Facade and wind-turbine service firms need to wash surfaces that a lift or rope team reaches slowly and at risk. They want a tethered facade cleaning drone: a flying washer fed with water and current from the ground, which works for hours and is aimed at the wall by one operator. A small firm builds each craft to order for one customer, so details change from craft to craft. It is a premium product, in which reliability counts for more than price.

People may be near the wall. Losing one lift motor must not bring the craft down, losing ground power must leave time to land, and losing all lift must end in a slow descent. It works outdoors in its own spray. Crews change propellers and the on-board energy supply on site.

The maker has a general workshop for welding, machining, sheet and tube work, printing and foam. Its suppliers cast, mould, forge, coat, cut rubber and assemble electronics.

| Need | Target or limit |
|---|---|
| Yearly volume | 12 |
| Payload, hanging lines included | 100 kg |
| Working height with water | 200 m |
| Water at the nozzle | up to 200 bar and 100 l/min; recoil 330 N |
| Aim without moving the craft | ±8° sideways, ±25° up and down |
| Water connection | G1/2 |
| Ground supply | 800 V DC; 16 kW in a low hover without payload |
| Flight after supply loss, low hover without payload | 0.3 h |
| Span in either direction | at most 3.6 m |
| Mass ready to fly, without lines | at most 100 kg |
| Descent after loss of all lift | at most 7 m/s |
| One lift motor lost | stays up with full payload |
| Environment | outdoor, wet |
| Site service | hand tools |

---

## What it has to lift

At the brief's limits, craft and lines weigh (100 + 100) × 9.81 = 1,960 N. With 330 N of recoil across that, the rotors must give 1,990 N, or 2,150 N with the jet aimed 30° up, when 165 N of the recoil presses down. I want nearly half as much again as the level load for gusts, so about 2,900 N.

The craft is estimated at 88.2 kg. To leave room for larger canopies, I use 89 kg in the sums below. That makes the working load 1,880 N.

## Many small rotors inside 3.6 m

| Choice | Option | Result |
|---|---|---|
| Lift | 8 large rotors | One lost and its opposite shut down leaves 2,175 N, only 1.09 times the load |
| | **28 small rotors** | The same fault leaves 2,668 N, 1.34 times |
| Arms to the hub | One tube | 846 MPa when parachutes open: fails |
| | **Two tubes, axes 37 mm apart** | 179 MPa if they act together, 423 MPa if they slide |
| Yaw | Drag of the lift rotors | About 20 N m against 55 N m needed |
| | **Eight small fans at the tips** | 70 N m more |
| Water to the tilting nozzle | Flexible hose | Its stiffness loads the tilt servo |
| | **Swivel on the tilt axis** | Only seal friction remains |

Four crosses of tube stand round a hub, with nodes 730 mm from the centre. Motors sit halfway along the arms, so neighbours are 516 mm apart. An 18-inch propeller (457 mm) leaves 59 mm between discs; a 20-inch one would leave 8 mm.

Twelve positions carry a rotor above and another below. The four inner arms carry only an upper one, because the second tube and the guard ring occupy the space beneath. An upper rotor gives 116 N at 9,600 rpm, and a lower one three quarters of that: 116 × (16 + 9) = 2,900 N.

The working load needs 7,700 rpm and 2 N m a motor, which is the motor's rating; its peak is 3.2 N m. Shaft power is 28 × 2 × 806 = 45 kW, or about 51 kW of supply. With the jet 30° up the load is 2,040 N, which takes 3.1 × 2,040 / 2,900 = 2.2 N m, past the rating, and 58 kW.

## Tubes that survive a parachute opening

Each arm is 25.4 × 1.6 mm tube in 7075-T6. A motor pair pulls 203 N at 257 mm from the node's clamp, 52 N m, which makes 78 MPa.

The hard case is the parachutes. At 9.9 m/s, three canopies with 42 m² of drag area and a shock factor of 1.5 pull 0.61 × 9.9² × 42 × 1.5 = 3.8 kN, or 4.4 g. A cross of about 21 kg then bends its inner arm with 567 N m. One tube has a section modulus of 670 mm³ and would yield; hence the pair.

Split clamps and flat plates join the tubes. A welded lattice would soften the tube at every node and need a large jig. Clamps need only a flat fixture, and a spring pin fixes each arm tube lengthwise.

## Holding the jet straight

Three outer corners carry parachutes and the fourth the nozzle, on a boom from the hub. The jet line cuts both the pan and tilt axes, so recoil loads bearings and not servos. Each servo gives 5 N m rated and 9.5 N m peak, for the link's weight, hose stiffness and seal friction.

Both axes use the same housing, spindle and pair of 6001 bearings, with centres 12 mm apart. The worst case is the pan axis with the jet aimed 30° up. The moment is 286 N × 38 mm + 165 N × 70 mm = 22.4 N m, which puts 2.2 kN on the lower bearing, before the links' own weight. Its static rating is about 2.36 kN, so this is the tightest point of the gimbal and must be tested. First the links' weight must be added to the sum; if that passes the rating, the bearings must stand further apart.

At 10° of pan, recoil turns the craft with 330 × sin 10° × 0.963 = 55 N m. The fans give 4 × 6 × (1.397 + 1.505) = 70 N m. Wider sweeps are therefore made by turning or moving the craft.

At 200 bar the lance carries about 64 MPa of hoop stress beside the jet's thread. It and the elbow are 316. The pan arm is anodised 6061.

## Current down the tether, reserve in the feet

At 800 V, 51 kW is 64 A. Two 16 mm² aluminium cores drop about 45 V over 200 m, which the ground supply makes up. A contactor and four fuses on the hub feed a 15 kW converter at each node, 60 kW in all. Full thrust takes 28 × 3.1 N m × 1,005 rad/s = 87 kW at the shafts, so it is only for short gusts, with the packs' help, and must be tested. Each converter makes a 50 V bus for seven motors.

Sixteen packs of 8 Ah hold 16 × 44.4 × 8 = 5.68 kWh, of which a charge to 49 V gives about nine tenths, 5.1 kWh. The low hover takes 16 × 0.3 = 4.8 kWh. Packs of 7 Ah would be 4.2 kg lighter in all, but give only 4.5 kWh. Four sit in each foam foot, where they slide out toward the hub. The foot is 220 mm wide, which leaves 26 mm to the lower propellers' discs.

Power and signal leads are tied along the arms and enter the nodes through rubber seals. The hose runs under the boom. Tether and hose hang from an eye at the hub's centre, so their weight does not tip the craft.

## Pieces for twelve craft a year

Nothing here repays a mould or a press tool.

| Pieces | Material | Process and what it asks |
|---|---|---|
| Arm tubes; boom | 7075-T6; 6061-T6 | Sawn, cross-drilled, anodised; one length for all 20 arm tubes |
| 206 clamp halves, 16 hub clamps | 6061-T6 | Milled; one profile each |
| Node, hub, motor and joint plates, deck | 6061-T6, 3.04 mm | Laser-cut flat; all features are holes and outline |
| Guard ring; ring and parachute brackets | 5052-H32 | Laser-cut, rolled or bent; soft enough for 3 mm bends |
| Covers, tower, pods, saddles, fan mounts | PA12 | Powder printed; ducts and seats in one piece |
| Feet, doors | Foam (expanded polypropylene) | Routed; pockets with 10 mm corners |
| Gaskets, foot lids | Foam | Cut from sheet |
| Axis housings; pan arm | 6061-T6 | Milled; both housing bores in one set-up |
| Spindles, spacers, anchor post | 303 | Turned |
| Elbow; lance | 316 | Milled; turned |
| Flight and distribution boards | FR4 | Assembled boards |

Motors, propellers, speed controllers, converters, batteries, servos, swivel, parachutes and sensors are bought.

## Building and servicing it

The lattice is stacked from the hub's bottom plate upward: lower tubes, middle plates, upper tubes, then the outer plates with their motors. The diagonals are equalised before the pins go in and the bolts are tightened. Ring, avionics, boards, cables and covers follow. The gimbal is built and pressure-tested aside. Then come propellers, feet and batteries, and last the hose and tether.

On site, two screws release a propeller. Two straps, a door and four plugs release a foot's packs while the craft stands.

## Check against the brief

| Target | Verdict |
|---|---|
| 12 a year | Met; the maker's own pieces need no moulds |
| 100 kg payload | Missed on the motors' rating; calculated thrust is 1.46 times the load at the mass limit, or 1.35 times with the jet 30° up, but the motors then run above their rated torque, as they do at 89 kg with the jet up. Motors of higher rating must be chosen, and the weight they add saved elsewhere |
| 200 m with water | Missed: lines weigh 0.52 kg/m, so 100 kg hangs at about 192 m. The limit is 100 / 200 = 0.50 kg/m, so the tether must lose at least 0.02 kg/m; the drop and heat in thinner cores are to be worked out, and the filled lines weighed |
| 200 bar, 100 l/min | Missed high up, at an estimated 72 l/min and 105 bar at 200 m; to be tested in low work with a short hose. A wider hose would weigh too much, so I ask the buyer whether this is enough at full height |
| Aim | Met in travel: ±10° and ±30°; the pan bearing's load is to be tested |
| G1/2; 800 V | Met |
| 16 kW low hover | To be tested; calculated 51 × (89 × 9.81 / 1,880)¹·⁵ = 16 kW at 89 kg |
| 0.3 h on reserve | To be tested; calculated 5.1 / 16 = 0.32 h at 89 kg, which uses the whole charge. What the packs give down to their cut-off is to be worked out; below 4.8 kWh they must grow, and the craft save that weight elsewhere |
| Span | Met: 3.21 m over the rods |
| Mass | Met by estimate: 88.2 kg, or 89 kg with the allowance used here, which is kept for the larger canopies; to be weighed |
| 7 m/s descent | Missed while the full lines still hang, at about 8.5 m/s; 5.8 m/s calculated at landing, to be tested. At the brief's mass limits the canopies need 1,960 / (0.61 × 7²) = 66 m² of drag area, and their canisters must be worked out anew. They may add only 89 − 88.2 = 0.8 kg, or the low hover takes more than 16 kW. Opening as now, they would put 423 × 66 / 42 = 665 MPa on inner tubes that slide, past their yield of about 500 MPa, so they must open more slowly and pull no more than the present 3.8 kN |
| One motor lost | To be tested; thrust is 1.34 times the load, or 1.24 times with the jet 30° up. The other 26 motors then need up to 3.1 × 2,150 / 2,668 = 2.5 N m, and how long they bear that heat is to be worked out |
| Wet use | To be tested |
| Hand tools | Met for propellers and packs |
| Price | Not costed |

Some weak spots stay open. With full payload the packs last about 6 minutes, time to land from 192 m at 0.6 m/s. Each enlarged canopy must be pressure-packed into about 0.7 × 66 / 42 = 1.1 l and proved by a drop test, which must also measure its pull at opening. The converter and cable-entry seals are made to order. The tilt servo's lead is tied to the back of the tilt housing, which keeps it about 30 mm outside the lower propellers' discs; hanging free, it would come within about 5 mm of one at the end of the pan. It must be inspected on the first craft.

## Not yet fit to fly above people

The model that follows has neither the lighter tether, nor the larger, slower-opening canopies with their canisters, nor the stronger motors. All three hold up its release, as does the buyer's answer on the water.

design.py (build123d, millimetres) builds the pieces and their assembly, and ends with product, the parts list, where each made piece names the folder of its shop programs. Its other words: bodies: what moves as one, the first standing still; joins: how the copies of a body hold; joints: a tree, each at 0 in the pose drawn; cables: drawn only; order: each copy with the way it comes from, and how far; show: about six seconds of the product at work; carries: the load of its use; yearly: how many are made in a year; spec: the ratings, loads, sizes and flows of such a product; drives: what moves each axis; tools: tool points with their payload; balances: it walks, flies, swims or balances. Part 1 of 4:

FILE: design.py
"""Tethered facade-cleaning drone: 28 lift rotors and 8 yaw fans on a lattice of clamped tubes, with a pan and tilt nozzle."""
import math
from collections import defaultdict

from build123d import *


# ---- Lattice. Heights count from the axis of the upper tubes.
NODE_R = 730                        # hub to node, and node to side joint
MOTOR_AT = NODE_R / 2               # node to motor
JOINT_R = NODE_R * math.sqrt(2)     # hub to side joint
TIP_R = 1600
NOSE = 135                          # bearing of boom and nozzle
TUBE_D, TUBE_WALL = 25.4, 1.6       # wall
TUBE_START = 20
TUBE_LEN = NODE_R - 2 * TUBE_START
BOOM_START, BOOM_LEN = 65, 835
PLATE, BRACKET_T, BEND_R = 3.04, 2.66, 3
CLAMP_H, CLAMP_W, CLAMP_T, CLAMP_GAP = 17, 44, 7.94, 1
BOLT_Y, EDGE = 17, 8                # tube axis to a clamp bolt, and a bolt to the end of its plate
TOP = CLAMP_H + PLATE               # outer face of a plate
TIER = 2 * CLAMP_H + PLATE          # upper tube to lower tube
MOTOR_CLAMPS = (-34, 34)
NODE_CLAMPS = (36, 104)
HUB_CLAMP_L = NODE_CLAMPS[1] - NODE_CLAMPS[0] + 8
JOINT_CLAMPS = (32, 116)
BOOM_CLAMPS, BOOM_END_CLAMP = (75, 102), 888
TUBE_PIN_AT, BOOM_PIN_AT, PIN_D = sum(NODE_CLAMPS) / 2, sum(BOOM_CLAMPS) / 2, 4
PLATE_R = 112                       # half the width of node and hub plates
JOINT_EDGE = 24                     # tube axis to the edge of a joint plate
M2_CLEAR, M3_CLEAR, M4_CLEAR, CLINCH_D, PIN_CLEAR, HEAD_CLEAR, GROMMET_D = 2.4, 3.4, 4.5, 4.2, 4.3, 7, 20
PITCH = {2: 0.4, 3: 0.5, 4: 0.7, 10: 1.5}
DRILL_POINT = 118

# ---- Rotors
# An 18 x 8 propeller (CT 0.085) gives 116 N for 3.1 N m at 9600 rpm, and three quarters of that under another: 2900 N in all.
# That is 1.5 times the 1880 N of craft, 100 kg and jet, which it holds at 7700 rpm with 2 N m a motor and 51 kW.
MOTOR_D, MOTOR_H, MOTOR_PCD = 60, 45, 30
STATOR_D, STACK, SLOTS, MOTOR_SHAFT = 52, (13, 35), 24, 8
PROP_D, PROP_PITCH, PROP_HUB_D, PROP_HUB_H, PROP_PILOT, PROP_SCREW_X = 457, 203, 34, 10, 10, 10
BLADE = ((12, 20, 6), (45, 34, 5), (85, 44, 4.2), (140, 37, 3), (195, 24, 2), (PROP_D / 2, 9, 1))   # radius, chord, thickness
PROP_WASHER_D = 32
ESC_AT, ESC_L, ESC_W, ESC_H, ESC_Z = 225, 76, 34, 16, 16
ESC_TIES = (-22, 22)
THERMISTOR_Y = 9.5                  # its twin lead lies beside the phases
SLEEVE_D, SLEEVE_START, SLEEVE_LEN = 27, 116, 204
TIE_W, TIE_T, LEAD_TIES = 4.8, 1.2, (323.5, 412)

# ---- Nodes and feet
COVER_R, COVER_SKIRT, COVER_SHOULDER, COVER_TOP_R, COVER_H, COVER_WALL = 82, 24, (80, 46), 72, 63, 2.5
COVER_LUG_R, LUG_T = 92, 3
ARCH_W, ARCH_H, SEAL_LIP, SEAL_SQUEEZE = 60, 21, 1.5, 0.8   # where the leads leave the cover
OUTLETS, OUTLET_W, OUTLET_H, GRILLE = 24, 11, 16, ((12, 22.5), (24.5, 35.5))
GASKET_T, GASKET_GAP = 3, 2                                 # closed-cell EPDM, free and squeezed
NODE_BOARD_R, NODE_BOARD_T, NODE_PILLAR_R, KEY_OFFSET = 72, 2, 64, 4
SHORT_PILLAR, MID_PILLAR = 8, 12
NODE_BOARD_Z = TOP + SHORT_PILLAR
CONVERTER_Z = NODE_BOARD_Z + NODE_BOARD_T + MID_PILLAR
CONVERTER_R, MODULE_H, SINK_R, SINK_T, FINS, FIN_T, FIN_H, BLOWER_R, CONVERTER_GRIP = 77, 12, 68, 4, 120, 0.6, 21, 36, 15
TERMINAL_R, TERMINAL_Y, LUG_L = 52, (8.5, 22), 22           # plus and minus of a motor output
CAN_PLUG_Y, SPARE_PLUG_Y, TWIN_R, TWIN_Y, FEEDER_Y = 14, 24, 36, 6.5, 15
TWIN_PADS, TWIN_HOLE = (TWIN_R - 5, TWIN_R + 1), 2.15
PLUG_Z, CAN_Z, FEEDER_END = NODE_BOARD_Z + NODE_BOARD_T + 5, NODE_BOARD_Z - 2.2, CONVERTER_R - 4
POWER_LEAD_D, PACK_LEAD_D, FEEDER_D = 5, 6.3, 8             # 6 mm2, 10 mm2, and 3 x 2.5 mm2 in a sheath
BUS_POST_Y, BUS_PIN_D, BUS_HOLE = 12, 10, 13.1
LEAD_HOLE_R, LEAD_HOLE_D, PACK_LEAD_Y, PACK_CORE_HOLE = 58, 32, 5.5, 4.3   # a battery plug passes the hole
FOOT_W, FOOT_CORNER, FOOT_EDGE, FOOT_LOWER_H, FOOT_UPPER_H, LID_T = 220, 14, 8, 175, 170, 10   # expanded polypropylene
FOOT_H = FOOT_LOWER_H + FOOT_UPPER_H
PACK_W, PACK_L, PACK_SOCKET_Y, PACK_PLUG = 79, 165, 12, (18, 26, 14)
BAY_HALF, BAY_BACK, POCKET_R = PACK_W + 0.25, 92, 10        # the four packs slide in from the side that faces the hub
PACK_FRONT = BAY_BACK - PACK_L
DOOR_W, DOOR_T, DOOR_CHANNEL, DOOR_CHANNEL_DEPTH = 2 * BAY_HALF - 1, FOOT_W / 2 + PACK_FRONT + 1, 57, 22   # it presses 1 on the packs
WELL_HALF, WELL_DEPTH, SHAFT_X, SHAFT_W = 66, 60, -84, 24   # the way of the battery leads
CHANNEL_W, CHANNEL_END, CHANNEL_DEPTH = 49, 14, 40
STRAP_Y, STRAP_W, STRAP_T, STRAP_SLOT_X, GROOVE_W, GROOVE_DEPTH = 29, 8, 1.5, 100, 9.525, 4

# ---- Hub
RING_R, RING_T, RING_TOP, RING_H = 250, 1.52, -52, 72
RING_IN = RING_R - RING_T
RING_CHAMFER, WINDOW_CHAMFER = 0.3, 0.5                     # edge breaks of its rims and windows
RING_CLAMP, RING_LEG_W, RING_SCREWS, RING_BOLT = 230, 20, (-96, -114), 45
STRIP_H, STRIP_T, STRIP_ROWS = 8, 2.5, (-62, -73, -84)
SENSOR_Z, SENSOR_PITCH, SENSOR_EAR, SENSOR_WINDOW = -106, 44, 17, 20
CARRIER_BACK, CARRIER_W, CARRIER_H, CARRIER_SCREWS = 228, 144, 32, [(a, z) for a in (-5, 5) for z in (-10, 10)]
TAPPING_PILOT = 2.2
POST_D, POST_HEAD, POST_LEN, ANCHOR_THREAD = 20, (34, 4), 2 * TIER, 18
INLET_AT, INLET_R, INLET_D, INLET_HEX, INLET_TOP = 315, 80, 40, 46, 33
CONTACTOR_R, CONTACTOR_INLET, EARTH_STUD = 64, (26, 18), (100, 33)
UNIT_R, LOWER_UNIT_R, UNIT_W, UNIT_H, UNIT_SCREW = 66, 80, 44, 16, 14
REGULATOR_AT, MODEM_AT, FUSE_SCREW_R = 45, 225, 25
DECK_PILLAR, DECK_PILLAR_R, DECK_R = 50, TUBE_PIN_AT, 76
DECK_Z = TOP + DECK_PILLAR + PLATE
TOWER_R, TOWER_H, TOWER_WALL, TOWER_LUG_R = 42, 122, 2.5, 51
ANTENNA_AT, ANTENNA_R, BEACON_HOLE = 160, 62, 12
FC_W, FC_CUT, FC_T, FC_HOLE, FC_PLUG_Y, FC_DROP = 56, 4, 1.6, 22, 8, 35
ISOLATOR_H, FC_PILLAR = 8, 25
DECK_SLOT, DROP_X, DROP_Y = (28, 9), FC_DROP + 1, (-FC_PLUG_Y, -2.7, 2.7, FC_PLUG_Y)

# ---- Corner tips and parachutes
POD_AT, POD_LEN, POD_EYE_Z, POD_PAD_Y = 592, 116, 22, 22.5
# Each yaw fan pushes 6 N either way at 36000 rpm: 70 N m from the eight, beside some 20 N m from the drag of the lift rotors.
FAN_R, FAN_D, FAN_PITCH, FAN_HUB_D, FAN_HUB_H = (1397, 1505), 102, 76, 13, 5
FAN_BLADE = ((4, 6, 2.5), (16, 11, 1.6), (34, 13, 1.2), (FAN_D / 2, 6, 0.8))   # radius, chord, thickness
FAN_MOTOR_D, FAN_MOTOR_H, FAN_BASE_X, FAN_SCREW_X, FAN_WALL, FAN_MOUNT = 27, 16, 8, 4, 4, (24, 12)
FAN_DRIVER, FAN_DRIVER_Z = (44, 20, 10), -20
PLUG_D, PLUG_IN, PLUG_OUT, PLUG_BORE, PLUG_CONE = 22, 20, 14, 8.1, (4, 12)   # cone: length of the rim, diameter of the nose
ROD_D, ROD_LEN, ROD_EYE = 7.938, 183, 2.5
ROD_EYE_AT = ROD_LEN - 5
CHUTE_D, CHUTE_H, CHUTE_LEAN = 80, 175, 17
CHUTE_BASE_H, CHUTE_CAP_H, CHUTE_EAR = 24, 18, CHUTE_D / 2 + 7
CHUTE_WALL, CHUTE_RIM_T, CHUTE_RIM_H = 1, 1.5, 8            # the canister's wall, and the base's rim inside it
CHUTE_AT = sum(JOINT_CLAMPS) / 2
CHUTE_KNEES = (JOINT_CLAMPS[0] + 9, JOINT_CLAMPS[1] - 14)   # where the bracket's ramp starts, and the inner face of its leg

# ---- Gimbal. x runs along the jet.
# The craft turns to sweep the jet, and the pan trims it: at 10 degrees the recoil of 330 N asks 55 N m of the fans.
PAN_R, TILT_AHEAD, JET_Z = 963, 70, -51
PAN_AIM, PAN_STOP, TILT_AIM = 10, 12, 30
AXIS_X, AXIS_W, AXIS_H = (-50, 26), 36, 25                  # housing of either axis
AXIS_SCREWS = [(x, y) for x in (-44, 20) for y in (-11, 11)]
BEARING_BORE, BEARING_D, BEARING_W, RING_SPLIT = 12, 28, 8, 17.1   # 6001; seats k5 and K7
SPACER_W = 4
BEARING_STACK = 2 * BEARING_W + SPACER_W
SEAT_DEPTH, PILOT_D, RETAIN_D = BEARING_STACK + 0.1, 24, 24.5
SPINDLE_END_D, SPINDLE_HEAD, SQUARE, SQUARE_H, SPINDLE_IN = 11.97, (15.5, 2.5), 9, 7, 19
SPACER_IN, SPACER_OUT = (12.1, 15.5), (24.5, 27.9)
NECK_D, HUB_HALF, PIN_AT, SOCKET_DEPTH = 19, 16, 7, SPINDLE_IN + 2
BUFFER_AT, BUFFER_D, BUFFER_H, BUFFER_STUD = -25, 10, 20, 8
SERVO_LEAD_AT = (-50, -35)                                  # from the pan axis
CHEEK_Y, CHEEK_T = -28, 8
TILT_TIE_Y = -58                                            # a tie round the tilt housing holds the servo's lead
SWIVEL_Y, BANJO_W, BANJO_D, ARM_HALF, ARM_WATERWAY, PAN_BUFFER_Y = 56, 24, 32, 17, 11, 29
PORT = 30                                                   # tilt axis to the elbow's two port faces
G12, G12_PITCH, G12_CORE, G12_DEPTH = 20.955, 1.814, 19, 15 # G1/2 pipe thread, ISO 228
G14, G14_PITCH, G14_DEPTH = 13.157, 1.337, 11               # G1/4 pipe thread, ISO 228
WATERWAY, LANCE_BORE, ORIFICE, SEAL_T = 13, 11.8, 3.3, 2.34
STUD_NECK, RETAINER, O_RING = (18.6, 5), (25, 28.5, 2), (18.72, 2.62)   # adjustable G1/2 stud: neck and its length; bore, outside and depth of the ring; AS568-116
WATERWAY_ENDS = (-WATERWAY / 2 - 1, 0)                      # of the outlet and of the inlet
LANCE_HEX, LANCE_HEX_L, LANCE_D, LANCE_L, STUB_L = 28.575, 8, 20, 76, 14
NOZZLE_D, COLLAR_L, GUARD_L, GUARD_THREAD, GUARD_PITCH = 45, 42, 39, 24, 1.5

# ---- Flight
HOVER = 1900                        # feet above the ground
FRAME_Z = HOVER + FOOT_H + LID_T + TOP
# Hose: thermoplastic with aramid braid, DN12, 345 bar, least bend radius 102, 0.21 kg/m empty.
# Tether: 2 x 16 mm2 and earth of plated aluminium aircraft wire, with pilot cores and data in an aramid braid, 0.18 kg/m.
HOSE_D, TETHER_D, GROUND_END_D = 21, 20, 44
BRIDLE_D = 5                        # aramid, 15 kN
BRIDLE_R, BRIDLE_BEARING, CANISTER_TIE_Z = CHUTE_D / 2 + 3.5, -48, 38   # where a bridle runs down its canister, and is tied to it
NODE_TIE_AT, JOINT_TIE_AT = 180, 568                                    # from the node to the ties at which a bridle leaves an arm
SERVO_LEAD_D = 4
SERVO_LEAD_Z = (TUBE_D + SERVO_LEAD_D) / 2 + 0.2                        # it lies on the boom, in the hose ties

CUT = Mode.SUBTRACT


def polar(r, angle):
    return r * math.cos(math.radians(angle)), r * math.sin(math.radians(angle))


def turned(x, y, angle):
    c, s = polar(1, angle)
    return x * c - y * s, x * s + y * c


def bolt_pairs(stations, angles=(0,)):
    """The bolt holes of clamps at these distances, on arms at these angles."""
    return [turned(x, y, a) for a in angles for x in stations for y in (-BOLT_Y, BOLT_Y)]


AXES, DIAGONALS, LEGS = (0, 90, 180, 270), (45, 135, 225, 315), (135, 225)
MOTOR_SCREWS = [polar(MOTOR_PCD / 2, a) for a in DIAGONALS]
PROP_SCREWS = [(-PROP_SCREW_X, 0), (PROP_SCREW_X, 0)]
HUB_CLAMP_BOLTS = bolt_pairs([x - TUBE_PIN_AT for x in NODE_CLAMPS])
TUBE_PINS = [polar(TUBE_PIN_AT, a) for a in AXES]
LEAD_HOLES = [polar(LEAD_HOLE_R, a) for a in DIAGONALS]
BUS_POSTS = [(0, BUS_POST_Y), (0, -BUS_POST_Y)]
BOOM_PIN = [polar(BOOM_PIN_AT, NOSE)]
NODE_PILLARS = [turned(NODE_PILLAR_R, -KEY_OFFSET * (a == 180), a) for a in AXES]   # one stands aside, so board and converter fit one way only
COVER_LUGS = [polar(COVER_LUG_R, a) for a in DIAGONALS]
DECK_PILLARS = [polar(DECK_PILLAR_R, a) for a in AXES]
TOWER_LUGS = [polar(TOWER_LUG_R, a) for a in DIAGONALS]
FC_HOLES = [(i * FC_HOLE, j * FC_HOLE) for i in (-1, 1) for j in (-1, 1)]
FUSE_SCREWS = [polar(FUSE_SCREW_R, a) for a in (45, 225)]
UNIT_SCREWS = [(0, -UNIT_SCREW), (0, UNIT_SCREW)]
HUB_UNITS = ((CONTACTOR_R, INLET_AT), (UNIT_R, REGULATOR_AT), (UNIT_R, MODEM_AT))
LOWER_UNITS = ((LOWER_UNIT_R, REGULATOR_AT), (LOWER_UNIT_R, MODEM_AT))
FAN_BASE_SCREWS, FAN_SCREWS = [(-FAN_BASE_X, 0), (FAN_BASE_X, 0)], [(-FAN_SCREW_X, 0), (FAN_SCREW_X, 0)]
PAN_BUFFER_X = -(ARM_HALF + BUFFER_D / 2 + polar(PAN_BUFFER_Y, PAN_STOP)[1]) / polar(1, PAN_STOP)[0]
PAN_BUFFERS = [(PAN_BUFFER_X, -PAN_BUFFER_Y), (PAN_BUFFER_X, PAN_BUFFER_Y)]
PAN_X, BOOM_END_X, LINE_EYE_X = PAN_R - JOINT_R, BOOM_END_CLAMP - JOINT_R, -9
SERVO_LEAD_HOLE = [(PAN_X + SERVO_LEAD_AT[0], SERVO_LEAD_AT[1])]


# ================================================================ features used by many pieces
def discs(points, d, mode=CUT):
    with Locations(*points):
        Circle(d / 2, mode=mode)


def spun(points, about=Axis.Z, mode=Mode.ADD):
    """Revolves an outline of (radius, height) about Z, or of (along, radius) about X."""
    with BuildSketch(Plane.XZ) as outline:
        Polygon(*points, align=None)
    revolve(outline.sketch, about, mode=mode)


def hexagon(across, z, height, plane=Plane.XY, mode=Mode.ADD):
    with BuildSketch(plane.offset(z)) as outline:
        RegularPolygon(across / 2, 6, major_radius=False)
    extrude(outline.sketch, amount=height, mode=mode)


def round_bar(d, z0, z1, at=((0, 0),), plane=Plane.XY, mode=Mode.ADD):
    with BuildSketch(plane.offset(min(z0, z1))) as outline:
        with Locations(*at):
            Circle(d / 2)
    extrude(outline.sketch, amount=abs(z1 - z0), mode=mode)


def bore(d, z0, z1, at=((0, 0),), plane=Plane.XY):
    round_bar(d, z0, z1, at, plane, CUT)


def slab(length, width, z0, z1, r=0, at=((0, 0),), mode=Mode.ADD, plane=Plane.XY):
    with BuildSketch(plane.offset(min(z0, z1))) as outline:
        with Locations(*at):
            RectangleRounded(length, width, r) if r else Rectangle(length, width)
    extrude(outline.sketch, amount=abs(z1 - z0), mode=mode)


def drill_depth(d, depth):
    """How deep a blind hole is drilled for that depth of thread."""
    return depth + 3 * PITCH[d]


def tapped(d, face, depth, at):
    """Blind threads from the height face, upward if depth is positive."""
    bore(d, face, face + depth, at)
    bore(d - PITCH[d], face, face + math.copysign(drill_depth(d, abs(depth)), depth), at)


def annulus(inner_r, outer_r, z0, z1, mode=Mode.ADD):
    spun([(inner_r, z0), (outer_r, z0), (outer_r, z1), (inner_r, z1)], mode=mode)


def drilled(d, face, end, plane):
    """A hole along the plane's normal, from the height face down to end, with the drill's point beyond."""
    with BuildSketch(Plane(plane.origin, plane.x_dir, -plane.y_dir)) as outline:
        Polygon((0, face), (d / 2, face), (d / 2, end), (0, end - d / 2 / math.tan(math.radians(DRILL_POINT / 2))), align=None)
    revolve(outline.sketch, Axis(plane.origin, plane.z_dir), mode=CUT)


def octagon(half, corner):
    with BuildSketch() as outline:
        RegularPolygon(half, 8, major_radius=False, rotation=22.5)
        fillet(outline.vertices(), corner)
    return outline.sketch


# ================================================================ lattice
def tube(length, pin_at):
    with BuildPart() as part:
        with BuildSketch(Plane.YZ):
            Circle(TUBE_D / 2)
            Circle(TUBE_D / 2 - TUBE_WALL, mode=CUT)
        extrude(amount=length)
        bore(PIN_D, -TUBE_D, TUBE_D, [(pin_at, 0)])
    return part.part


def make_arm_tube():
    return tube(TUBE_LEN, TUBE_PIN_AT - TUBE_START)


def make_boom():
    return tube(BOOM_LEN, BOOM_PIN_AT - BOOM_START)


def make_clamp_half():
    """Two of these leave a gap between them, so that the bolts squeeze the tube."""
    with BuildPart() as part:
        with BuildSketch(Plane.YZ) as outline:
            with Locations((0, (CLAMP_H + CLAMP_GAP / 2) / 2)):
                Rectangle(CLAMP_W, CLAMP_H - CLAMP_GAP / 2)
            fillet(outline.vertices().group_by(Axis.Y)[-1], 1.5)
            Circle(TUBE_D / 2, mode=CUT)
        extrude(amount=CLAMP_T / 2, both=True)
        bore(M4_CLEAR, 0, CLAMP_H, bolt_pairs([0]))
    return part.part


def make_hub_clamp():
    """Long, so that the hub's plates carry the bending of the inner arms as flanges. Its middle hole passes a pin, or takes a screw's head."""
    with BuildPart() as part:
        slab(HUB_CLAMP_L, CLAMP_W, CLAMP_GAP / 2, CLAMP_H, 2)
        bore(TUBE_D, -HUB_CLAMP_L, HUB_CLAMP_L, plane=Plane.YZ)
        bore(M4_CLEAR, 0, CLAMP_H, HUB_CLAMP_BOLTS)
        bore(HEAD_CLEAR, 0, CLAMP_H)
    return part.part


def make_motor_plate():
    with BuildPart() as part:
        with BuildSketch() as outline:
            Rectangle(2 * MOTOR_CLAMPS[1] + 14, 2 * BOLT_Y + 14)
            Circle(MOTOR_D / 2 - 1)
            fillet(outline.vertices(), 6)
            discs(bolt_pairs(MOTOR_CLAMPS) + MOTOR_SCREWS, M4_CLEAR)
            Circle(7, mode=CUT)
        extrude(amount=PLATE)
    return part.part


def make_tie_plate():
    """Joins the two tubes of an inner arm under its motor."""
    with BuildPart() as part:
        with BuildSketch():
            RectangleRounded(2 * MOTOR_CLAMPS[1] + 14, 2 * BOLT_Y + 14, 6)
            discs(bolt_pairs(MOTOR_CLAMPS), M4_CLEAR)
            RectangleRounded(48, 26, 8, mode=CUT)
        extrude(amount=PLATE)
    return part.part


def cross_plate():
    with BuildSketch() as outline:
        add(octagon(PLATE_R, 10))
        discs(bolt_pairs(NODE_CLAMPS, AXES), M4_CLEAR)
    return outline.sketch


def make_node_top_plate():
    with BuildPart() as part:
        with BuildSketch():
            add(cross_plate())
            discs(LEAD_HOLES, LEAD_HOLE_D)
            discs(TUBE_PINS, PIN_CLEAR)
            discs(NODE_PILLARS, M3_CLEAR)
            discs(COVER_LUGS, CLINCH_D)
        extrude(amount=PLATE)
    return part.part


def make_node_bottom_plate():
    with BuildPart() as part:
        with BuildSketch():
            add(cross_plate())
            discs(LEAD_HOLES, LEAD_HOLE_D)
            discs(TUBE_PINS, PIN_CLEAR)
            with GridLocations(2 * STRAP_SLOT_X, 2 * STRAP_Y, 2, 2):
                SlotOverall(STRAP_W + 4, 4, rotation=90, mode=CUT)
        extrude(amount=PLATE)
    return part.part


def joint_outline(back):
    """A gusset over two tubes that meet square; back: the point that, with its mirror image, closes it between them."""
    near, far = JOINT_CLAMPS[0] - EDGE, JOINT_CLAMPS[1] + EDGE
    half = [turned(s, t, LEGS[0]) for s, t in ((near, -JOINT_EDGE), (far, -JOINT_EDGE), (far, JOINT_EDGE))] + [back]
    with BuildSketch() as outline:
        Polygon(*half, *[(x, -y) for x, y in reversed(half)], align=None)
        fillet(outline.vertices(), 6)
        discs(bolt_pairs(JOINT_CLAMPS, LEGS), M4_CLEAR)
    return outline.sketch


def make_joint_plate():
    with BuildPart() as part:
        with BuildSketch():
            add(joint_outline(turned(80, JOINT_EDGE, LEGS[0])))
            discs([polar(CHUTE_AT, a) for a in LEGS], 26)
        extrude(amount=PLATE)
    return part.part


def gimbal_outline():
    with BuildSketch() as outline:
        add(joint_outline((BOOM_END_X - EDGE, JOINT_EDGE + 3)))
        discs(bolt_pairs([BOOM_END_X]), M4_CLEAR)
        discs(SERVO_LEAD_HOLE, GROMMET_D)
    return outline.sketch


def make_gimbal_top_plate():
    with BuildPart() as part:
        with BuildSketch():
            add(gimbal_outline())
            with Locations((PAN_X + sum(AXIS_X) / 2, 0)):
                RectangleRounded(AXIS_X[1] - AXIS_X[0] + 4, AXIS_W + 4, 5, mode=CUT)
            discs([(LINE_EYE_X, 0)], CLINCH_D)
        extrude(amount=PLATE)
    return part.part


def make_gimbal_bottom_plate():
    """Also keeps the pan bearings in their housing."""
    with BuildPart() as part:
        with BuildSketch():
            add(gimbal_outline())
            discs([(PAN_X, 0)], RETAIN_D)
            discs([(PAN_X + x, y) for x, y in PAN_BUFFERS], M4_CLEAR)
            discs([(PAN_X + x, y) for x, y in AXIS_SCREWS], CLINCH_D)
        extrude(amount=PLATE)
    return part.part


# ================================================================ hub
def make_hub_top_plate():
    with BuildPart() as part:
        with BuildSketch():
            add(cross_plate())
            discs(bolt_pairs(BOOM_CLAMPS, [NOSE]), M4_CLEAR)
            Circle(POST_D / 2 + 0.25, mode=CUT)
            discs(BOOM_PIN, PIN_CLEAR)
            discs(DECK_PILLARS + FUSE_SCREWS + [turned(r + x, y, a) for r, a in HUB_UNITS for x, y in UNIT_SCREWS], M3_CLEAR)
            discs([turned(*EARTH_STUD, INLET_AT)], M4_CLEAR)
        extrude(amount=PLATE)
    return part.part


def make_hub_middle_plate():
    with BuildPart() as part:
        with BuildSketch():
            add(cross_plate())
            discs(bolt_pairs(BOOM_CLAMPS, [NOSE]), M4_CLEAR)
            Circle(POST_D / 2 + 0.25, mode=CUT)
            discs(TUBE_PINS + BOOM_PIN, PIN_CLEAR)
            discs([polar(r, a) for r, a in HUB_UNITS], 40)
        extrude(amount=PLATE)
    return part.part


def make_hub_bottom_plate():
    with BuildPart() as part:
        with BuildSketch():
            add(cross_plate())
            Circle(5.5, mode=CUT)
            discs(TUBE_PINS, PIN_CLEAR)
            discs([polar(INLET_R, INLET_AT)], INLET_D + 0.5)
            discs([turned(*EARTH_STUD, INLET_AT)], M4_CLEAR)
            discs([turned(r + x, y, a) for r, a in LOWER_UNITS for x, y in UNIT_SCREWS], M3_CLEAR)
            discs(bolt_pairs(BOOM_CLAMPS, [NOSE]), 14)  # a socket reaches the boom's nuts through these
        extrude(amount=PLATE)
    return part.part


def make_anchor_post():
    """Shares the tether's pull between the hub's top and bottom plates."""
    with BuildPart() as part:
        r, (head_d, head_h) = POST_D / 2, POST_HEAD
        spun([(0, -POST_LEN), (r - 1, -POST_LEN), (r, 1 - POST_LEN), (r, 0), (head_d / 2, 0), (head_d / 2, head_h - 1), (head_d / 2 - 1, head_h), (0, head_h)])
        tapped(10, -POST_LEN, ANCHOR_THREAD, [(0, 0)])
    return part.part


def make_deck():
    with BuildPart() as part:
        with BuildSketch():
            add(octagon(DECK_R, 10))
            discs(DECK_PILLARS + FC_HOLES, M3_CLEAR)
            discs(TOWER_LUGS, CLINCH_D)
            discs([polar(ANTENNA_R, ANTENNA_AT)], 6.5)  # SMA bulkhead
            with PolarLocations(FC_DROP - 1, 4):
                SlotOverall(*DECK_SLOT, rotation=90, mode=CUT)
        extrude(amount=PLATE)
    return part.part


def lugs(points, reach, height=LUG_T):
    """Screw lugs round the rim of a printed cover."""
    with BuildSketch() as outline:
        with PolarLocations(reach - 5, len(points), 45):
            SlotOverall(22, 12)
        discs(points, M3_CLEAR)
    extrude(outline.sketch, amount=height)


def make_tower():
    with BuildPart() as part:
        r, h, w = TOWER_R, TOWER_H, TOWER_WALL
        spun([(0, 0), (r, 0), (r, h - 20), (r - 12, h), (0, h)])
        with BuildSketch():
            with PolarLocations(r, 8):
                RectangleRounded(5, 6, 1.5)
        extrude(amount=h / 2)
        lugs(TOWER_LUGS, TOWER_LUG_R)
        spun([(0, 0), (r - w, 0), (r - w, h - 21), (r - 12 - w / 2, h - w), (0, h - w)], mode=CUT)
        bore(BEACON_HOLE + 0.4, h - w, h)
    return part.part


RING_WINDOWS = [(180 + math.degrees(math.asin(k * SENSOR_PITCH / RING_R)), SENSOR_Z, SENSOR_WINDOW + 2) for k in (-1, 0, 1)]
RING_HOLES = (  # bearing from the seam, height, diameter
    [((a - INLET_AT) % 360, z, M4_CLEAR) for a in AXES for z in RING_SCREWS]
    + [(180 + a, SENSOR_Z + z, M3_CLEAR) for a, z in CARRIER_SCREWS]
    + RING_WINDOWS)


def make_guard_ring():
    """Carries the lights and the cameras. Its welded seam lies on +x."""
    with BuildPart() as part:
        with BuildSketch():
            Circle(RING_R)
            Circle(RING_IN, mode=CUT)
        extrude(amount=-RING_H)
        chamfer(part.edges().filter_by(GeomType.CIRCLE), RING_CHAMFER)
        for angle, z, d in RING_HOLES:
            bore(d, RING_IN - 2, RING_R + 1, plane=Plane((0, 0, z - RING_TOP), z_dir=(*polar(1, angle), 0)))
        for angle, z, d in RING_WINDOWS:
            with Locations(Plane((*polar(RING_R, angle), z - RING_TOP), z_dir=(*polar(-1, angle), 0))):
                Cone(d / 2 + WINDOW_CHAMFER, d / 2 - WINDOW_CHAMFER, 2 * WINDOW_CHAMFER, align=(Align.CENTER, Align.CENTER, Align.MIN), mode=CUT)
    return part.part


RING_LEG_X = math.sqrt(RING_IN ** 2 - (RING_LEG_W / 2) ** 2) - RING_CLAMP
RING_LEG_Z = [z + TIER + CLAMP_H for z in RING_SCREWS]


def make_ring_bracket():
    with BuildPart() as part:
        t, x, low = BRACKET_T, RING_LEG_X, RING_LEG_Z[1] - EDGE
        with BuildSketch(Plane.XZ) as side:
            Polygon((-EDGE, 0), (-EDGE, -t), (x - t, -t), (x - t, low), (x, low), (x, 0), align=None)
            fillet(side.vertices().sort_by_distance((x, 0))[0], BEND_R + t)
            fillet(side.vertices().sort_by_distance((x - t, -t))[0], BEND_R)
        extrude(amount=RING_LEG_W / 2, both=True)
        slab(2 * EDGE, 2 * BOLT_Y + 14, -t, 0, 3)
        bore(M4_CLEAR, -t, 0, bolt_pairs([0]))
        bore(M4_CLEAR, x - t, x, [(0, z) for z in RING_LEG_Z], Plane.YZ)
    return part.part


def make_sensor_carrier():
    with BuildPart() as part:
        Cylinder(RING_IN, CARRIER_H)
        slab(40, CARRIER_W, -CARRIER_H, CARRIER_H, at=[(CARRIER_BACK + 20, 0)], mode=Mode.INTERSECT)
        eyes = [k * SENSOR_PITCH for k in (-1, 0, 1)]
        bore(SENSOR_WINDOW, CARRIER_BACK, RING_R, [(y, 0) for y in eyes], Plane.YZ)
        bore(TAPPING_PILOT, CARRIER_BACK, CARRIER_BACK + 9, [(y + e, 0) for y in eyes for e in (-SENSOR_EAR, SENSOR_EAR)], Plane.YZ)
        for angle, z in CARRIER_SCREWS:
            bore(TAPPING_PILOT, RING_IN - 10, RING_R, plane=Plane((0, 0, z), z_dir=(*polar(1, angle), 0)))
    return part.part


def make_flight_controller():
    with BuildPart() as part:
        with BuildSketch() as outline:
            Rectangle(FC_W, FC_W)
            chamfer(outline.vertices(), FC_CUT)
            discs(FC_HOLES, 3.2)
        extrude(amount=FC_T)
    return part.part


# ================================================================ nodes and feet
def make_distribution_board():
    with BuildPart() as part:
        with BuildSketch():
            RegularPolygon(NODE_BOARD_R, 8, major_radius=False, rotation=22.5)
            discs(NODE_PILLARS, 3.2)
            discs(BUS_POSTS, BUS_HOLE)
            discs([turned(LEAD_HOLE_R, y, a) for a in DIAGONALS for y in (-PACK_LEAD_Y, PACK_LEAD_Y)], PACK_CORE_HOLE)
            discs([polar(r, a) for r in TWIN_PADS for a in (0, 180)], TWIN_HOLE)
        extrude(amount=NODE_BOARD_T)
    return part.part


SHOULDER_H = CONVERTER_Z + MODULE_H - TOP   # the converter's sealing shoulder, above the plate
LEDGE_H = SHOULDER_H + GASKET_GAP
COVER_IN = COVER_R - COVER_WALL


def make_node_cover():
    """Its ledge seals on the converter and its rim on the plate, so the board lies in a dry room. Only the finned top is in the air, which enters by the grille and leaves by the slots."""
    with BuildPart() as part:
        (r1, h1), w = COVER_SHOULDER, COVER_WALL
        spun([(0, 0), (COVER_R, 0), (COVER_R, COVER_SKIRT), (r1, h1), (COVER_TOP_R, COVER_H), (0, COVER_H)])
        with BuildSketch(Plane.XZ, mode=Mode.PRIVATE) as rib:
            Polygon((COVER_R - 1, COVER_SKIRT), (COVER_R + 2, COVER_SKIRT), (r1 + 2, h1 + 0.5), (COVER_TOP_R + 2, COVER_H - 1), (COVER_TOP_R - 1, COVER_H - 1), (r1 - 1, h1), align=None)
        one = extrude(rib.sketch, amount=1.5, both=True, mode=Mode.PRIVATE)
        with Locations(*[Rot(0, 0, a + b * 180 / OUTLETS) for a in DIAGONALS for b in (-3, -1, 1, 3)]):
            add(one)
        lugs(COVER_LUGS, COVER_LUG_R, 2 * LUG_T)
        bore(HEAD_CLEAR, LUG_T, 2 * LUG_T, COVER_LUGS)
        bore(2 * (COVER_R + SEAL_LIP + 1), 0, GASKET_GAP)
        spun([(0, 0), (COVER_IN, 0), (COVER_IN, COVER_SKIRT), (r1 - 1, LEDGE_H), (SINK_R + 1.5, LEDGE_H), (SINK_R + 1.5, LEDGE_H + w), (r1 - 1.3, LEDGE_H + w), (r1 - w, h1 - 1),
              (COVER_TOP_R - 1.5, COVER_H - w), (0, COVER_H - w)], mode=CUT)
        for plane in (Plane.XZ, Plane.YZ):
            slab(ARCH_W, 2 * ARCH_H, -COVER_R - 5, COVER_R + 5, 4, mode=CUT, plane=plane)
        with BuildSketch(Plane.XY.offset(LEDGE_H + w)):
            with PolarLocations(r1 - 2, OUTLETS):
                Rectangle(16, OUTLET_W)
        extrude(amount=OUTLET_H, mode=CUT)
        with BuildSketch(Plane.XY.offset(COVER_H)):
            for inner_r, outer_r in reversed(GRILLE):
                Circle(outer_r)
                Circle(inner_r, mode=CUT)
            with PolarLocations(0, 4, angular_range=180):
                Rectangle(2 * COVER_TOP_R, w, mode=CUT)
        extrude(amount=-w, mode=CUT)
    return part.part


def gasket(inner_r, outer_r):
    with BuildPart() as part:
        annulus(inner_r, outer_r, 0, GASKET_T)
    return part.part


def make_cover_gasket():
    return gasket(COVER_IN - SEAL_LIP, COVER_R + SEAL_LIP)


def make_converter_gasket():
    return gasket(SINK_R + 2, CONVERTER_R)


def foot_block(height):
    slab(FOOT_W, FOOT_W, 0, height, FOOT_CORNER)


def open_pocket(end, width):
    """Length, width and middle of a pocket that runs out at the foot's inner side."""
    length = FOOT_W / 2 + 2 * POCKET_R + end
    return length, width, (end - length / 2, 0)


BAY, CHANNEL = open_pocket(BAY_BACK, 2 * BAY_HALF), open_pocket(-CHANNEL_END, CHANNEL_W)
SHAFT = (SHAFT_W, 2 * WELL_HALF, (SHAFT_X, 0))
WELL_L = WELL_HALF - SHAFT_X + SHAFT_W / 2
WELL = (WELL_L, 2 * WELL_HALF, (WELL_HALF - WELL_L / 2, 0))


def foam_pocket(pocket, z0, z1):
    length, width, middle = pocket
    slab(length, width, z0, z1, POCKET_R, [middle], CUT)


def make_foot_lower():
    """The straps lie in grooves of the sole, clear of the ground."""
    with BuildPart() as part:
        foot_block(FOOT_LOWER_H)
        fillet(part.edges().group_by(Axis.Z)[0], FOOT_EDGE)
        foam_pocket(BAY, FOOT_LOWER_H - BAY_HALF, FOOT_LOWER_H)
        slab(FOOT_W, GROOVE_W, 0, GROOVE_DEPTH, at=[(0, -STRAP_Y), (0, STRAP_Y)], mode=CUT)
    return part.part


def make_foot_upper():
    """The battery leads come down through its well and shaft."""
    with BuildPart() as part:
        foot_block(FOOT_UPPER_H)
        fillet(part.edges().group_by(Axis.Z)[-1], FOOT_EDGE)
        foam_pocket(BAY, 0, BAY_HALF)
        foam_pocket(SHAFT, 0, FOOT_UPPER_H)
        foam_pocket(WELL, FOOT_UPPER_H - WELL_DEPTH, FOOT_UPPER_H)
        foam_pocket(CHANNEL, FOOT_UPPER_H - CHANNEL_DEPTH, FOOT_UPPER_H)
    return part.part


DOOR_CHANNELS = [(0, -BAY_HALF / 2), (0, BAY_HALF / 2)]


def make_foot_door():
    """Lies flush under the straps and holds the packs in; their plugs stand in its channels."""
    with BuildPart() as part:
        slab(DOOR_W, DOOR_W, 0, DOOR_T, 3)
        slab(DOOR_W, DOOR_CHANNEL, DOOR_T - DOOR_CHANNEL_DEPTH, DOOR_T, at=DOOR_CHANNELS, mode=CUT)
    return part.part


def make_foot_lid():
    """Cushions the foot against the node, clear of its nuts and lead seals."""
    with BuildPart() as part:
        with BuildSketch():
            RectangleRounded(2 * STRAP_SLOT_X - 10, 2 * STRAP_SLOT_X - 10, 24)
            with Locations(CHANNEL[2]):
                RectangleRounded(*CHANNEL[:2], POCKET_R, mode=CUT)
            RectangleRounded(2 * WELL_HALF, 2 * WELL_HALF, POCKET_R, mode=CUT)
        extrude(amount=LID_T)
    return part.part


# ================================================================ arms
def make_propeller_washer():
    with BuildPart() as part:
        with BuildSketch():
            Circle(PROP_WASHER_D / 2)
            discs(PROP_SCREWS, M3_CLEAR)
            Circle(3, mode=CUT)
        extrude(amount=PLATE)
    return part.part


def make_controller_saddle():
    """Seats a speed controller on the round tube; the lips keep it from sliding."""
    with BuildPart() as part:
        slab(ESC_L + 6.6, ESC_W, 6, ESC_Z + 3, 3)
        slab(ESC_L + 0.6, ESC_W, ESC_Z, ESC_Z + 3, mode=CUT)
        slab(28, ESC_W - 10, 0, ESC_Z, 4, mode=CUT)
        bore(SLEEVE_D + 0.2, -ESC_L, ESC_L, [(0, -0.1)], Plane.YZ)
    return part.part


POD_FAN_X = FAN_R[0] - NODE_R - POD_AT


def fan_seat(side, y, x=0, clock=90):
    """Where a fan motor stands, on that side of a corner arm."""
    return Location(Plane((x, side * y, 0), (1, 0, 0), (0, side, 0))) * Rot(0, 0, clock)


def fan_screw_holes(seat, through):
    bore(M2_CLEAR, -FAN_WALL, 0, FAN_BASE_SCREWS, Plane(seat))
    bore(M2_CLEAR + 2, -through, -FAN_WALL, FAN_BASE_SCREWS, Plane(seat))


def make_fan_mount():
    with BuildPart() as part:
        across, thick = FAN_MOUNT
        slab(across, across, -thick / 2, thick / 2, 8, plane=Plane.XZ)
        bore(ROD_D + 0.3, -across, across, plane=Plane.YZ)
        fan_screw_holes(fan_seat(1, thick / 2), thick)
    return part.part


def make_sensor_pod():
    """Carries the range sensor above, the fans' controller below, and the inner fan on either side."""
    with BuildPart() as part:
        for x, half_w, half_h, z in ((0, 15.5, 15.5, 0), (14, 18.5, 20.5, 4), (32, 20, 24, 7.5), (66, 20, 24, 7.5), (100, 20, 24, 7.5), (POD_LEN, 18, 23, 7.5)):
            with BuildSketch(Plane.YZ.offset(x)):
                with Locations((0, z)):
                    Ellipse(half_h + 0.01, half_w, rotation=90)
        loft()
        for x in (40, 64, 88):
            with BuildSketch(Plane.YZ.offset(x)):
                with Locations((0, 7.5)):
                    Ellipse(25.5, 21.5, rotation=90)
            extrude(amount=TIE_W)
        length, width, height = FAN_DRIVER
        slab(width + 5, height + 14, 0, length + 3, 3, [(0, FAN_DRIVER_Z + 4.5)], plane=Plane.YZ)
        round_bar(FAN_MOTOR_D - 1, -POD_PAD_Y, POD_PAD_Y, [(POD_FAN_X, 0)], Plane.XZ)
        slab(width + 0.6, height + 0.6, 0, length, 1, [(0, FAN_DRIVER_Z)], CUT, Plane.YZ)
        slab(12, 4, length, length + 3, 1.5, [(0, FAN_DRIVER_Z - 1)], CUT, Plane.YZ)
        for side in (-1, 1):
            fan_screw_holes(fan_seat(side, POD_PAD_Y, POD_FAN_X, 45), 2 * POD_PAD_Y)
        bore(TUBE_D + 0.4, 0, POD_LEN, plane=Plane.YZ)
        bore(12.4, POD_LEN - 56, POD_LEN, [(0, POD_EYE_Z)], Plane.YZ)  # M12 barrel sensor
        bore(5, 0, POD_LEN, [(0, POD_EYE_Z)], Plane.YZ)
    return part.part


def make_tip_plug():
    with BuildPart() as part:
        r, hole, (rim, nose) = PLUG_D / 2, PLUG_BORE / 2, PLUG_CONE
        spun([(hole, -PLUG_IN), (r - 1, -PLUG_IN), (r, 1 - PLUG_IN), (r, 0), (TUBE_D / 2, 0), (TUBE_D / 2, rim), (nose / 2, PLUG_OUT), (hole, PLUG_OUT)])
    return part.part


def make_tip_rod():
    with BuildPart() as part:
        round_bar(ROD_D, 0, ROD_LEN, plane=Plane.YZ)
        bore(ROD_EYE, -ROD_D, ROD_D, [(ROD_EYE_AT, 0)], Plane.XZ)
    return part.part


CHUTE_RISE = math.tan(math.radians(CHUTE_LEAN))
CHUTE_SEAT = Plane((CHUTE_AT, 0, BRACKET_T + (CHUTE_AT - CHUTE_KNEES[0]) * CHUTE_RISE), (1, 0, CHUTE_RISE), (-CHUTE_RISE, 0, 1))
CHUTE_EARS = [(0, -CHUTE_EAR), (0, CHUTE_EAR)]
CHUTE_WING = (40, 2 * CHUTE_EAR + 16)


def make_parachute_bracket():
    """A ramp between two clamps of a side joint; x runs from the joint along the tube."""
    with BuildPart() as part:
        t, (knee, leg) = BRACKET_T, CHUTE_KNEES
        start, end = JOINT_CLAMPS[0] - EDGE, JOINT_CLAMPS[1] + EDGE
        under = knee + t * math.tan(math.radians(CHUTE_LEAN / 2))
        upper = [(start, t), (knee, t), (leg + t, t + (leg + t - knee) * CHUTE_RISE), (leg + t, t), (end, t)]
        lower = [(start, 0), (under, 0), (leg, (leg - under) * CHUTE_RISE), (leg, 0), (end, 0)]
        with BuildSketch(Plane.XZ) as side:
            Polygon(*lower, *reversed(upper), align=None)
            for corners, r in (((upper[1], lower[2], upper[3]), BEND_R), ((lower[1], upper[2], lower[3]), BEND_R + t)):
                fillet([side.vertices().sort_by_distance(c)[0] for c in corners], r)
        extrude(amount=JOINT_EDGE, both=True)
        slab(*CHUTE_WING, -t, 0, 6, plane=CHUTE_SEAT)
        bore(CLINCH_D, -t, 0, CHUTE_EARS, CHUTE_SEAT)
        bore(M4_CLEAR, 0, t, bolt_pairs(JOINT_CLAMPS))
    return part.part


# ================================================================ gimbal
def make_axis_housing():
    """Pan and tilt share it. The servo's pilot enters from above, the two 6001 bearings from below."""
    with BuildPart() as part:
        slab(AXIS_X[1] - AXIS_X[0], AXIS_W, -AXIS_H, 0, 4, [(sum(AXIS_X) / 2, 0)])
        bore(PILOT_D, -AXIS_H, 0)
        bore(BEARING_D, -AXIS_H, SEAT_DEPTH - AXIS_H)
        spun([(0, -AXIS_H), (BEARING_D / 2 + 0.5, -AXIS_H), (0, BEARING_D / 2 + 0.5 - AXIS_H)], mode=CUT)
        bore(M3_CLEAR, -AXIS_H, 0, AXIS_SCREWS)
    return part.part


HEAD_Z = BEARING_STACK - AXIS_H             # under the spindle's head
HUB_Z = -AXIS_H - SPACER_W                  # face of the link that the spindle carries

def make_spindle():
    with BuildPart() as part:
        r, e, (head_d, head_h), end = BEARING_BORE / 2, SPINDLE_END_D / 2, SPINDLE_HEAD, HUB_Z - SPINDLE_IN
        spun([(0, end), (e - 0.5, end), (e, end + 0.5), (e, -AXIS_H - 2), (r, -AXIS_H - 1), (r, HEAD_Z), (head_d / 2, HEAD_Z), (head_d / 2, HEAD_Z + head_h), (0, HEAD_Z + head_h)])
        slab(SQUARE, SQUARE, HEAD_Z + head_h, HEAD_Z + head_h + SQUARE_H, 0.5)
        bore(PIN_D, -r, r, [(0, HUB_Z - PIN_AT)], Plane.YZ)
    return part.part


def spacer(inner, outer, width=SPACER_W):
    with BuildPart() as part:
        round_bar(outer, 0, width)
        bore(inner, 0, width)
    return part.part


def make_inner_spacer():
    return spacer(*SPACER_IN)


def make_outer_spacer():
    return spacer(*SPACER_OUT)


NECK_TOP = -CLAMP_H - SPACER_W - JET_Z      # the pan arm's neck, above the jet line
NECK_END = CHEEK_Y - CHEEK_T + SPACER_W     # the elbow's neck, beside the jet line
WING_Y = SWIVEL_Y - BANJO_W / 2 - SEAL_T
PORT_DEPTH = G12_DEPTH + 3
ARM_PORTS = ((Plane.ZY, PORT, 0), (Plane.ZX, WING_Y, -ARM_WATERWAY / 2))    # the way out, the face, and where the waterway ends
PAN_ARM_OUTLINE = [(-PORT, ARM_HALF, 1.5), (-PORT, -ARM_HALF, 1.5), (-ARM_HALF, -ARM_HALF, 6.5), (-ARM_HALF, CHEEK_Y - CHEEK_T, 1.5), (TILT_AHEAD + AXIS_X[1], CHEEK_Y - CHEEK_T, 2),
                   (TILT_AHEAD + AXIS_X[1], CHEEK_Y, 2), (ARM_HALF, CHEEK_Y, 6.5), (ARM_HALF, WING_Y, 1.5), (-ARM_HALF, WING_Y, 1.5), (-ARM_HALF, ARM_HALF, 6.5)]
CHEEK_SCREWS = [(TILT_AHEAD + x, z) for x, z in AXIS_SCREWS]


def make_pan_arm():
    """Hangs on the pan spindle and carries the tilt housing on its cheek. The hose enters it from behind, square to the pan axis, and the water leaves by its wing.
    Its shoulders meet a buffer at either end of the pan."""
    with BuildPart() as part:
        with BuildSketch() as outline:
            Polygon(*[c[:2] for c in PAN_ARM_OUTLINE], align=None)
            for x, y, r in PAN_ARM_OUTLINE:
                fillet(outline.vertices().sort_by_distance((x, y))[0], r)
        extrude(amount=AXIS_W / 2, both=True)
        round_bar(NECK_D, 0, NECK_TOP)
        bore(BEARING_BORE, NECK_TOP - SOCKET_DEPTH, NECK_TOP)
        bore(PIN_D, -NECK_D, NECK_D, [(0, NECK_TOP - PIN_AT)], Plane.XZ)
        cheek = (-CHEEK_Y - 2, CHEEK_T - CHEEK_Y)
        bore(RETAIN_D, *cheek, [(TILT_AHEAD, 0)], Plane.XZ)
        bore(3, *cheek, CHEEK_SCREWS, Plane.XZ)
        bore(4, *cheek, [(TILT_AHEAD + BUFFER_AT, 0)], Plane.XZ)
        for plane, face, end in ARM_PORTS:  # two G1/2 ports
            bore(G12, face - G12_DEPTH, face, plane=plane)
            drilled(G12_CORE, face, face - PORT_DEPTH, plane)
            drilled(ARM_WATERWAY, face, end, plane)
    return part.part


def make_nozzle_elbow():
    """Turns the water from the tilt axis into the jet line. Its flat back meets the buffer at either end of the tilt."""
    with BuildPart() as part:
        slab(PORT + HUB_HALF, 2 * HUB_HALF, -PORT, HUB_HALF, 2, [((PORT - HUB_HALF) / 2, 0)], plane=Plane.XZ)
        round_bar(NECK_D, HUB_HALF, -NECK_END, plane=Plane.XZ)
        bore(BEARING_BORE, -NECK_END - SOCKET_DEPTH, -NECK_END, plane=Plane.XZ)
        bore(PIN_D, -NECK_D, NECK_D, [(0, NECK_END + PIN_AT)])
        for plane, end in zip((Plane.YZ, Plane.ZX), WATERWAY_ENDS):  # two G1/2 ports
            bore(G12, PORT - G12_DEPTH, PORT, plane=plane)
            bore(G12_CORE, PORT - PORT_DEPTH, PORT, plane=plane)
            bore(WATERWAY, end, PORT, plane=plane)
    return part.part


RELIEF, RELIEF_DEPTHS = 3, (1.4, 1.1)       # behind the G1/2 and the M20 thread
SEAL_LAND = (21.3, 1.8)                     # centres the bonded seal: diameter, length
LANCE_THREAD_AT = LANCE_HEX_L + COLLAR_L + RELIEF


def make_lance():
    """G1/2 into the elbow, G1/4 for the jet, M20 x 1.5 for the guard."""
    with BuildPart() as part:
        r, g, (dg, dr), (land_d, land) = LANCE_D / 2, G12 / 2, RELIEF_DEPTHS, SEAL_LAND
        hexagon(LANCE_HEX, 0, LANCE_HEX_L)
        spun([(0, -STUB_L), (g - dg, -STUB_L), (g, dg - STUB_L), (g, -RELIEF - land), (g - dg, -RELIEF - land), (g - dg, -land), (land_d / 2, -land), (land_d / 2, 0),
              (r, 0), (r, LANCE_THREAD_AT - RELIEF), (r - dr, LANCE_THREAD_AT - RELIEF),
              (r - dr, LANCE_THREAD_AT), (r, LANCE_THREAD_AT), (r, LANCE_L - dr), (r - dr, LANCE_L), (0, LANCE_L)])
        bore(LANCE_BORE, -STUB_L, LANCE_L)
        bore(G14, LANCE_L - G14_DEPTH, LANCE_L)
    return part.part


COLLAR_BORE = LANCE_D + 0.2
COLLAR_OUTLINE = [(14, 0), (15, 1), (17, 10), (NOZZLE_D / 2, 17), (NOZZLE_D / 2, COLLAR_L - 2), (NOZZLE_D / 2 - 2, COLLAR_L)]
GUARD_OUTLINE = [(18, 0), (19, 1), (19, GUARD_L - 16), (NOZZLE_D / 2, GUARD_L - 12), (NOZZLE_D / 2, GUARD_L - 2), (NOZZLE_D / 2 - 2, GUARD_L)]
GUARD_MOUTH, MOUTH_CHAMFER = 30, 0.5


def make_nozzle_collar():
    with BuildPart() as part:
        spun([(COLLAR_BORE / 2, 0), *COLLAR_OUTLINE, (COLLAR_BORE / 2, COLLAR_L)])
    return part.part


def make_nozzle_guard():
    """Screws on the lance with thread lock, holds the collar, and takes a knock in place of the jet."""
    with BuildPart() as part:
        spun([(LANCE_D / 2, 0), *GUARD_OUTLINE, (GUARD_MOUTH / 2 + MOUTH_CHAMFER, GUARD_L), (GUARD_MOUTH / 2, GUARD_L - MOUTH_CHAMFER),
              (GUARD_MOUTH / 2, GUARD_THREAD), (LANCE_D / 2, GUARD_THREAD)])
    return part.part


# ================================================================ bought units
def make_motor_stator():
    """Base, hub with its two ball bearings, and the wound stack."""
    with BuildPart() as part:
        spun([(0, 0), (26, 0), (MOTOR_D / 2 - 1, 3), (MOTOR_D / 2 - 1, 8), (12, 8), (12, 10), (23.5, 10), (23.5, STACK[1] + 2.5), (15, STACK[1] + 2.5), (15, STACK[1]), (0, STACK[1])])
        with BuildSketch(Plane.XY.offset(STACK[0])):
            with PolarLocations(STATOR_D / 2 - 2.1, SLOTS):
                Rectangle(4, 4.6)
        extrude(amount=STACK[1] - STACK[0])
        bore(MOTOR_SHAFT + 0.04, 0, STACK[1])
        bore(15, 0, 4)
        bore(16, 10, STACK[1] - 6)
        bore(4, 0, 8, MOTOR_SCREWS)
    return part.part


def make_motor_rotor():
    """Bell with its magnets, shaft, and the seat for a propeller: pilot 10, two M3 20 apart."""
    with BuildPart() as part:
        r, gap, h, s = MOTOR_D / 2, STATOR_D / 2 + 0.5, MOTOR_H, MOTOR_SHAFT / 2
        spun([(0, 1), (6.5, 1), (6.5, 3.9), (s, 3.9), (s, STACK[1] + 0.1), (6, STACK[1] + 0.1), (6, 36.5), (14, 36.5), (14, 39), (gap, 38.5), (gap, 9), (r, 9), (r, 37), (r - 4, h - 3), (17, h - 1), (17, h),
              (PROP_PILOT / 2 - 0.02, h), (PROP_PILOT / 2 - 0.02, h + 4), (0, h + 4)])
        bore(7, 38, h, [polar(22, a) for a in range(30, 360, 60)])
        bore(3, h - 8, h, PROP_SCREWS)
    return part.part


def blade(sections, pitch, hub_h, hand, ease):
    """Of constant pitch, eased toward the root to so many degrees a millimetre of radius."""
    with BuildPart() as part:
        for r, chord, thick in sections:
            angle = min(math.degrees(math.atan(pitch / (2 * math.pi * r))), ease * r)
            with BuildSketch(Plane.YZ.offset(r)):
                with Locations((0, hub_h / 2)):
                    Ellipse(chord / 2, thick / 2, rotation=hand * angle)
        loft()
    return part.part


def propeller(hand):
    """Two blades; hand 1 lifts when it turns anticlockwise seen from above."""
    one = blade(BLADE, PROP_PITCH, PROP_HUB_H, hand, 0.5)
    with BuildPart() as part:
        round_bar(PROP_HUB_D, 0, PROP_HUB_H)
        with PolarLocations(0, 2):
            add(one)
        bore(PROP_PILOT, 0, PROP_HUB_H)
        bore(3.2, 0, PROP_HUB_H, PROP_SCREWS)
    return part.part


def make_propeller_ccw():
    return propeller(1)


def make_propeller_cw():
    return propeller(-1)


def make_fan_stator():
    with BuildPart() as part:
        r = FAN_MOTOR_D / 2
        spun([(0, 0), (r - 2, 0), (r - 0.5, 2), (r - 0.5, 5), (5, 5), (5, 6), (11, 6), (11, 11), (0, 11)])
        bore(3.04, 0, 11)
        bore(7, 0, 2)
        bore(2, 0, 5, FAN_BASE_SCREWS)
    return part.part


def make_fan_rotor():
    with BuildPart() as part:
        r, h = FAN_MOTOR_D / 2, FAN_MOTOR_H
        spun([(0, 0.5), (3, 0.5), (3, 1.9), (1.5, 1.9), (1.5, 11.1), (2.8, 11.1), (2.8, 12), (11.3, 12), (11.3, 5.5), (r, 5.5), (r, h - 3), (r - 4, h), (1.48, h), (1.48, h + 3), (0, h + 3)])
        bore(2, 12, h, FAN_SCREWS)
    return part.part


def make_fan_propeller():
    """Three blades of symmetric section, which push either way."""
    one = blade(FAN_BLADE, FAN_PITCH, FAN_HUB_H, 1, 2)
    with BuildPart() as part:
        round_bar(FAN_HUB_D, 0, FAN_HUB_H)
        with PolarLocations(0, 3, 90):
            add(one)
        bore(3, 0, FAN_HUB_H)
        bore(2.2, 0, FAN_HUB_H, FAN_SCREWS)
    return part.part


def make_fan_controller():
    with BuildPart() as part:
        slab(*FAN_DRIVER[1:], 0, FAN_DRIVER[0], 1, plane=Plane.YZ)
    return part.part


def make_speed_controller():
    with BuildPart() as part:
        slab(ESC_L, ESC_W, 0, ESC_H, 3)
        slab(ESC_L, 2.5, ESC_H - 3, ESC_H, at=[(0, y) for y in (-10, -5, 0, 5, 10)], mode=CUT)
    return part.part


def band(outline, width=TIE_W, head=None):
    """A cable tie drawn tight round an outline in the YZ plane."""
    with BuildPart() as part:
        with BuildSketch(Plane.YZ):
            add(outline)
            offset(amount=TIE_T)
            if head:
                with Locations(head):
                    Rectangle(4, 6)
            add(outline, mode=CUT)
        extrude(amount=width / 2, both=True)
    return part.part


def corded(d, cord_d, cord_at):
    """The outline that a tie takes round a tube of diameter d and a cord that lies on it."""
    slope = math.degrees(math.asin((d - cord_d) / 2 / cord_at))
    (x0, y0), (x1, y1) = polar(d / 2, slope), polar(cord_d / 2, slope)
    with BuildSketch() as outline:
        Circle(d / 2)
        Polygon((x0, y0), (x1, cord_at + y1), (-x1, cord_at + y1), (-x0, y0), align=None)
        discs([(0, cord_at)], cord_d, Mode.ADD)
    return outline.sketch


def make_canister_tie():
    return band(corded(CHUTE_D, BRIDLE_D, BRIDLE_R), head=(CHUTE_D / 2 + 2.5, 0))


def make_long_tie():
    with BuildSketch() as outline:
        Rectangle(ESC_W, 2 * (ESC_Z + ESC_H))
    return band(outline.sketch, head=(ESC_W / 2 + 2.5, 10))


def make_short_tie():
    with BuildSketch() as outline:
        with Locations((0, (ESC_Z + ESC_H + 6) / 2)):
            Rectangle(ESC_W, ESC_Z + ESC_H - 6)
        Polygon((-ESC_W / 2, 6), (-SLEEVE_D / 2 - 0.1, -3), (SLEEVE_D / 2 + 0.1, -3), (ESC_W / 2, 6), align=None)
        Circle(SLEEVE_D / 2)
    return band(outline.sketch, head=(ESC_W / 2 + 2.5, 10))


HOSE_Z = -(TUBE_D + HOSE_D) / 2 - 4
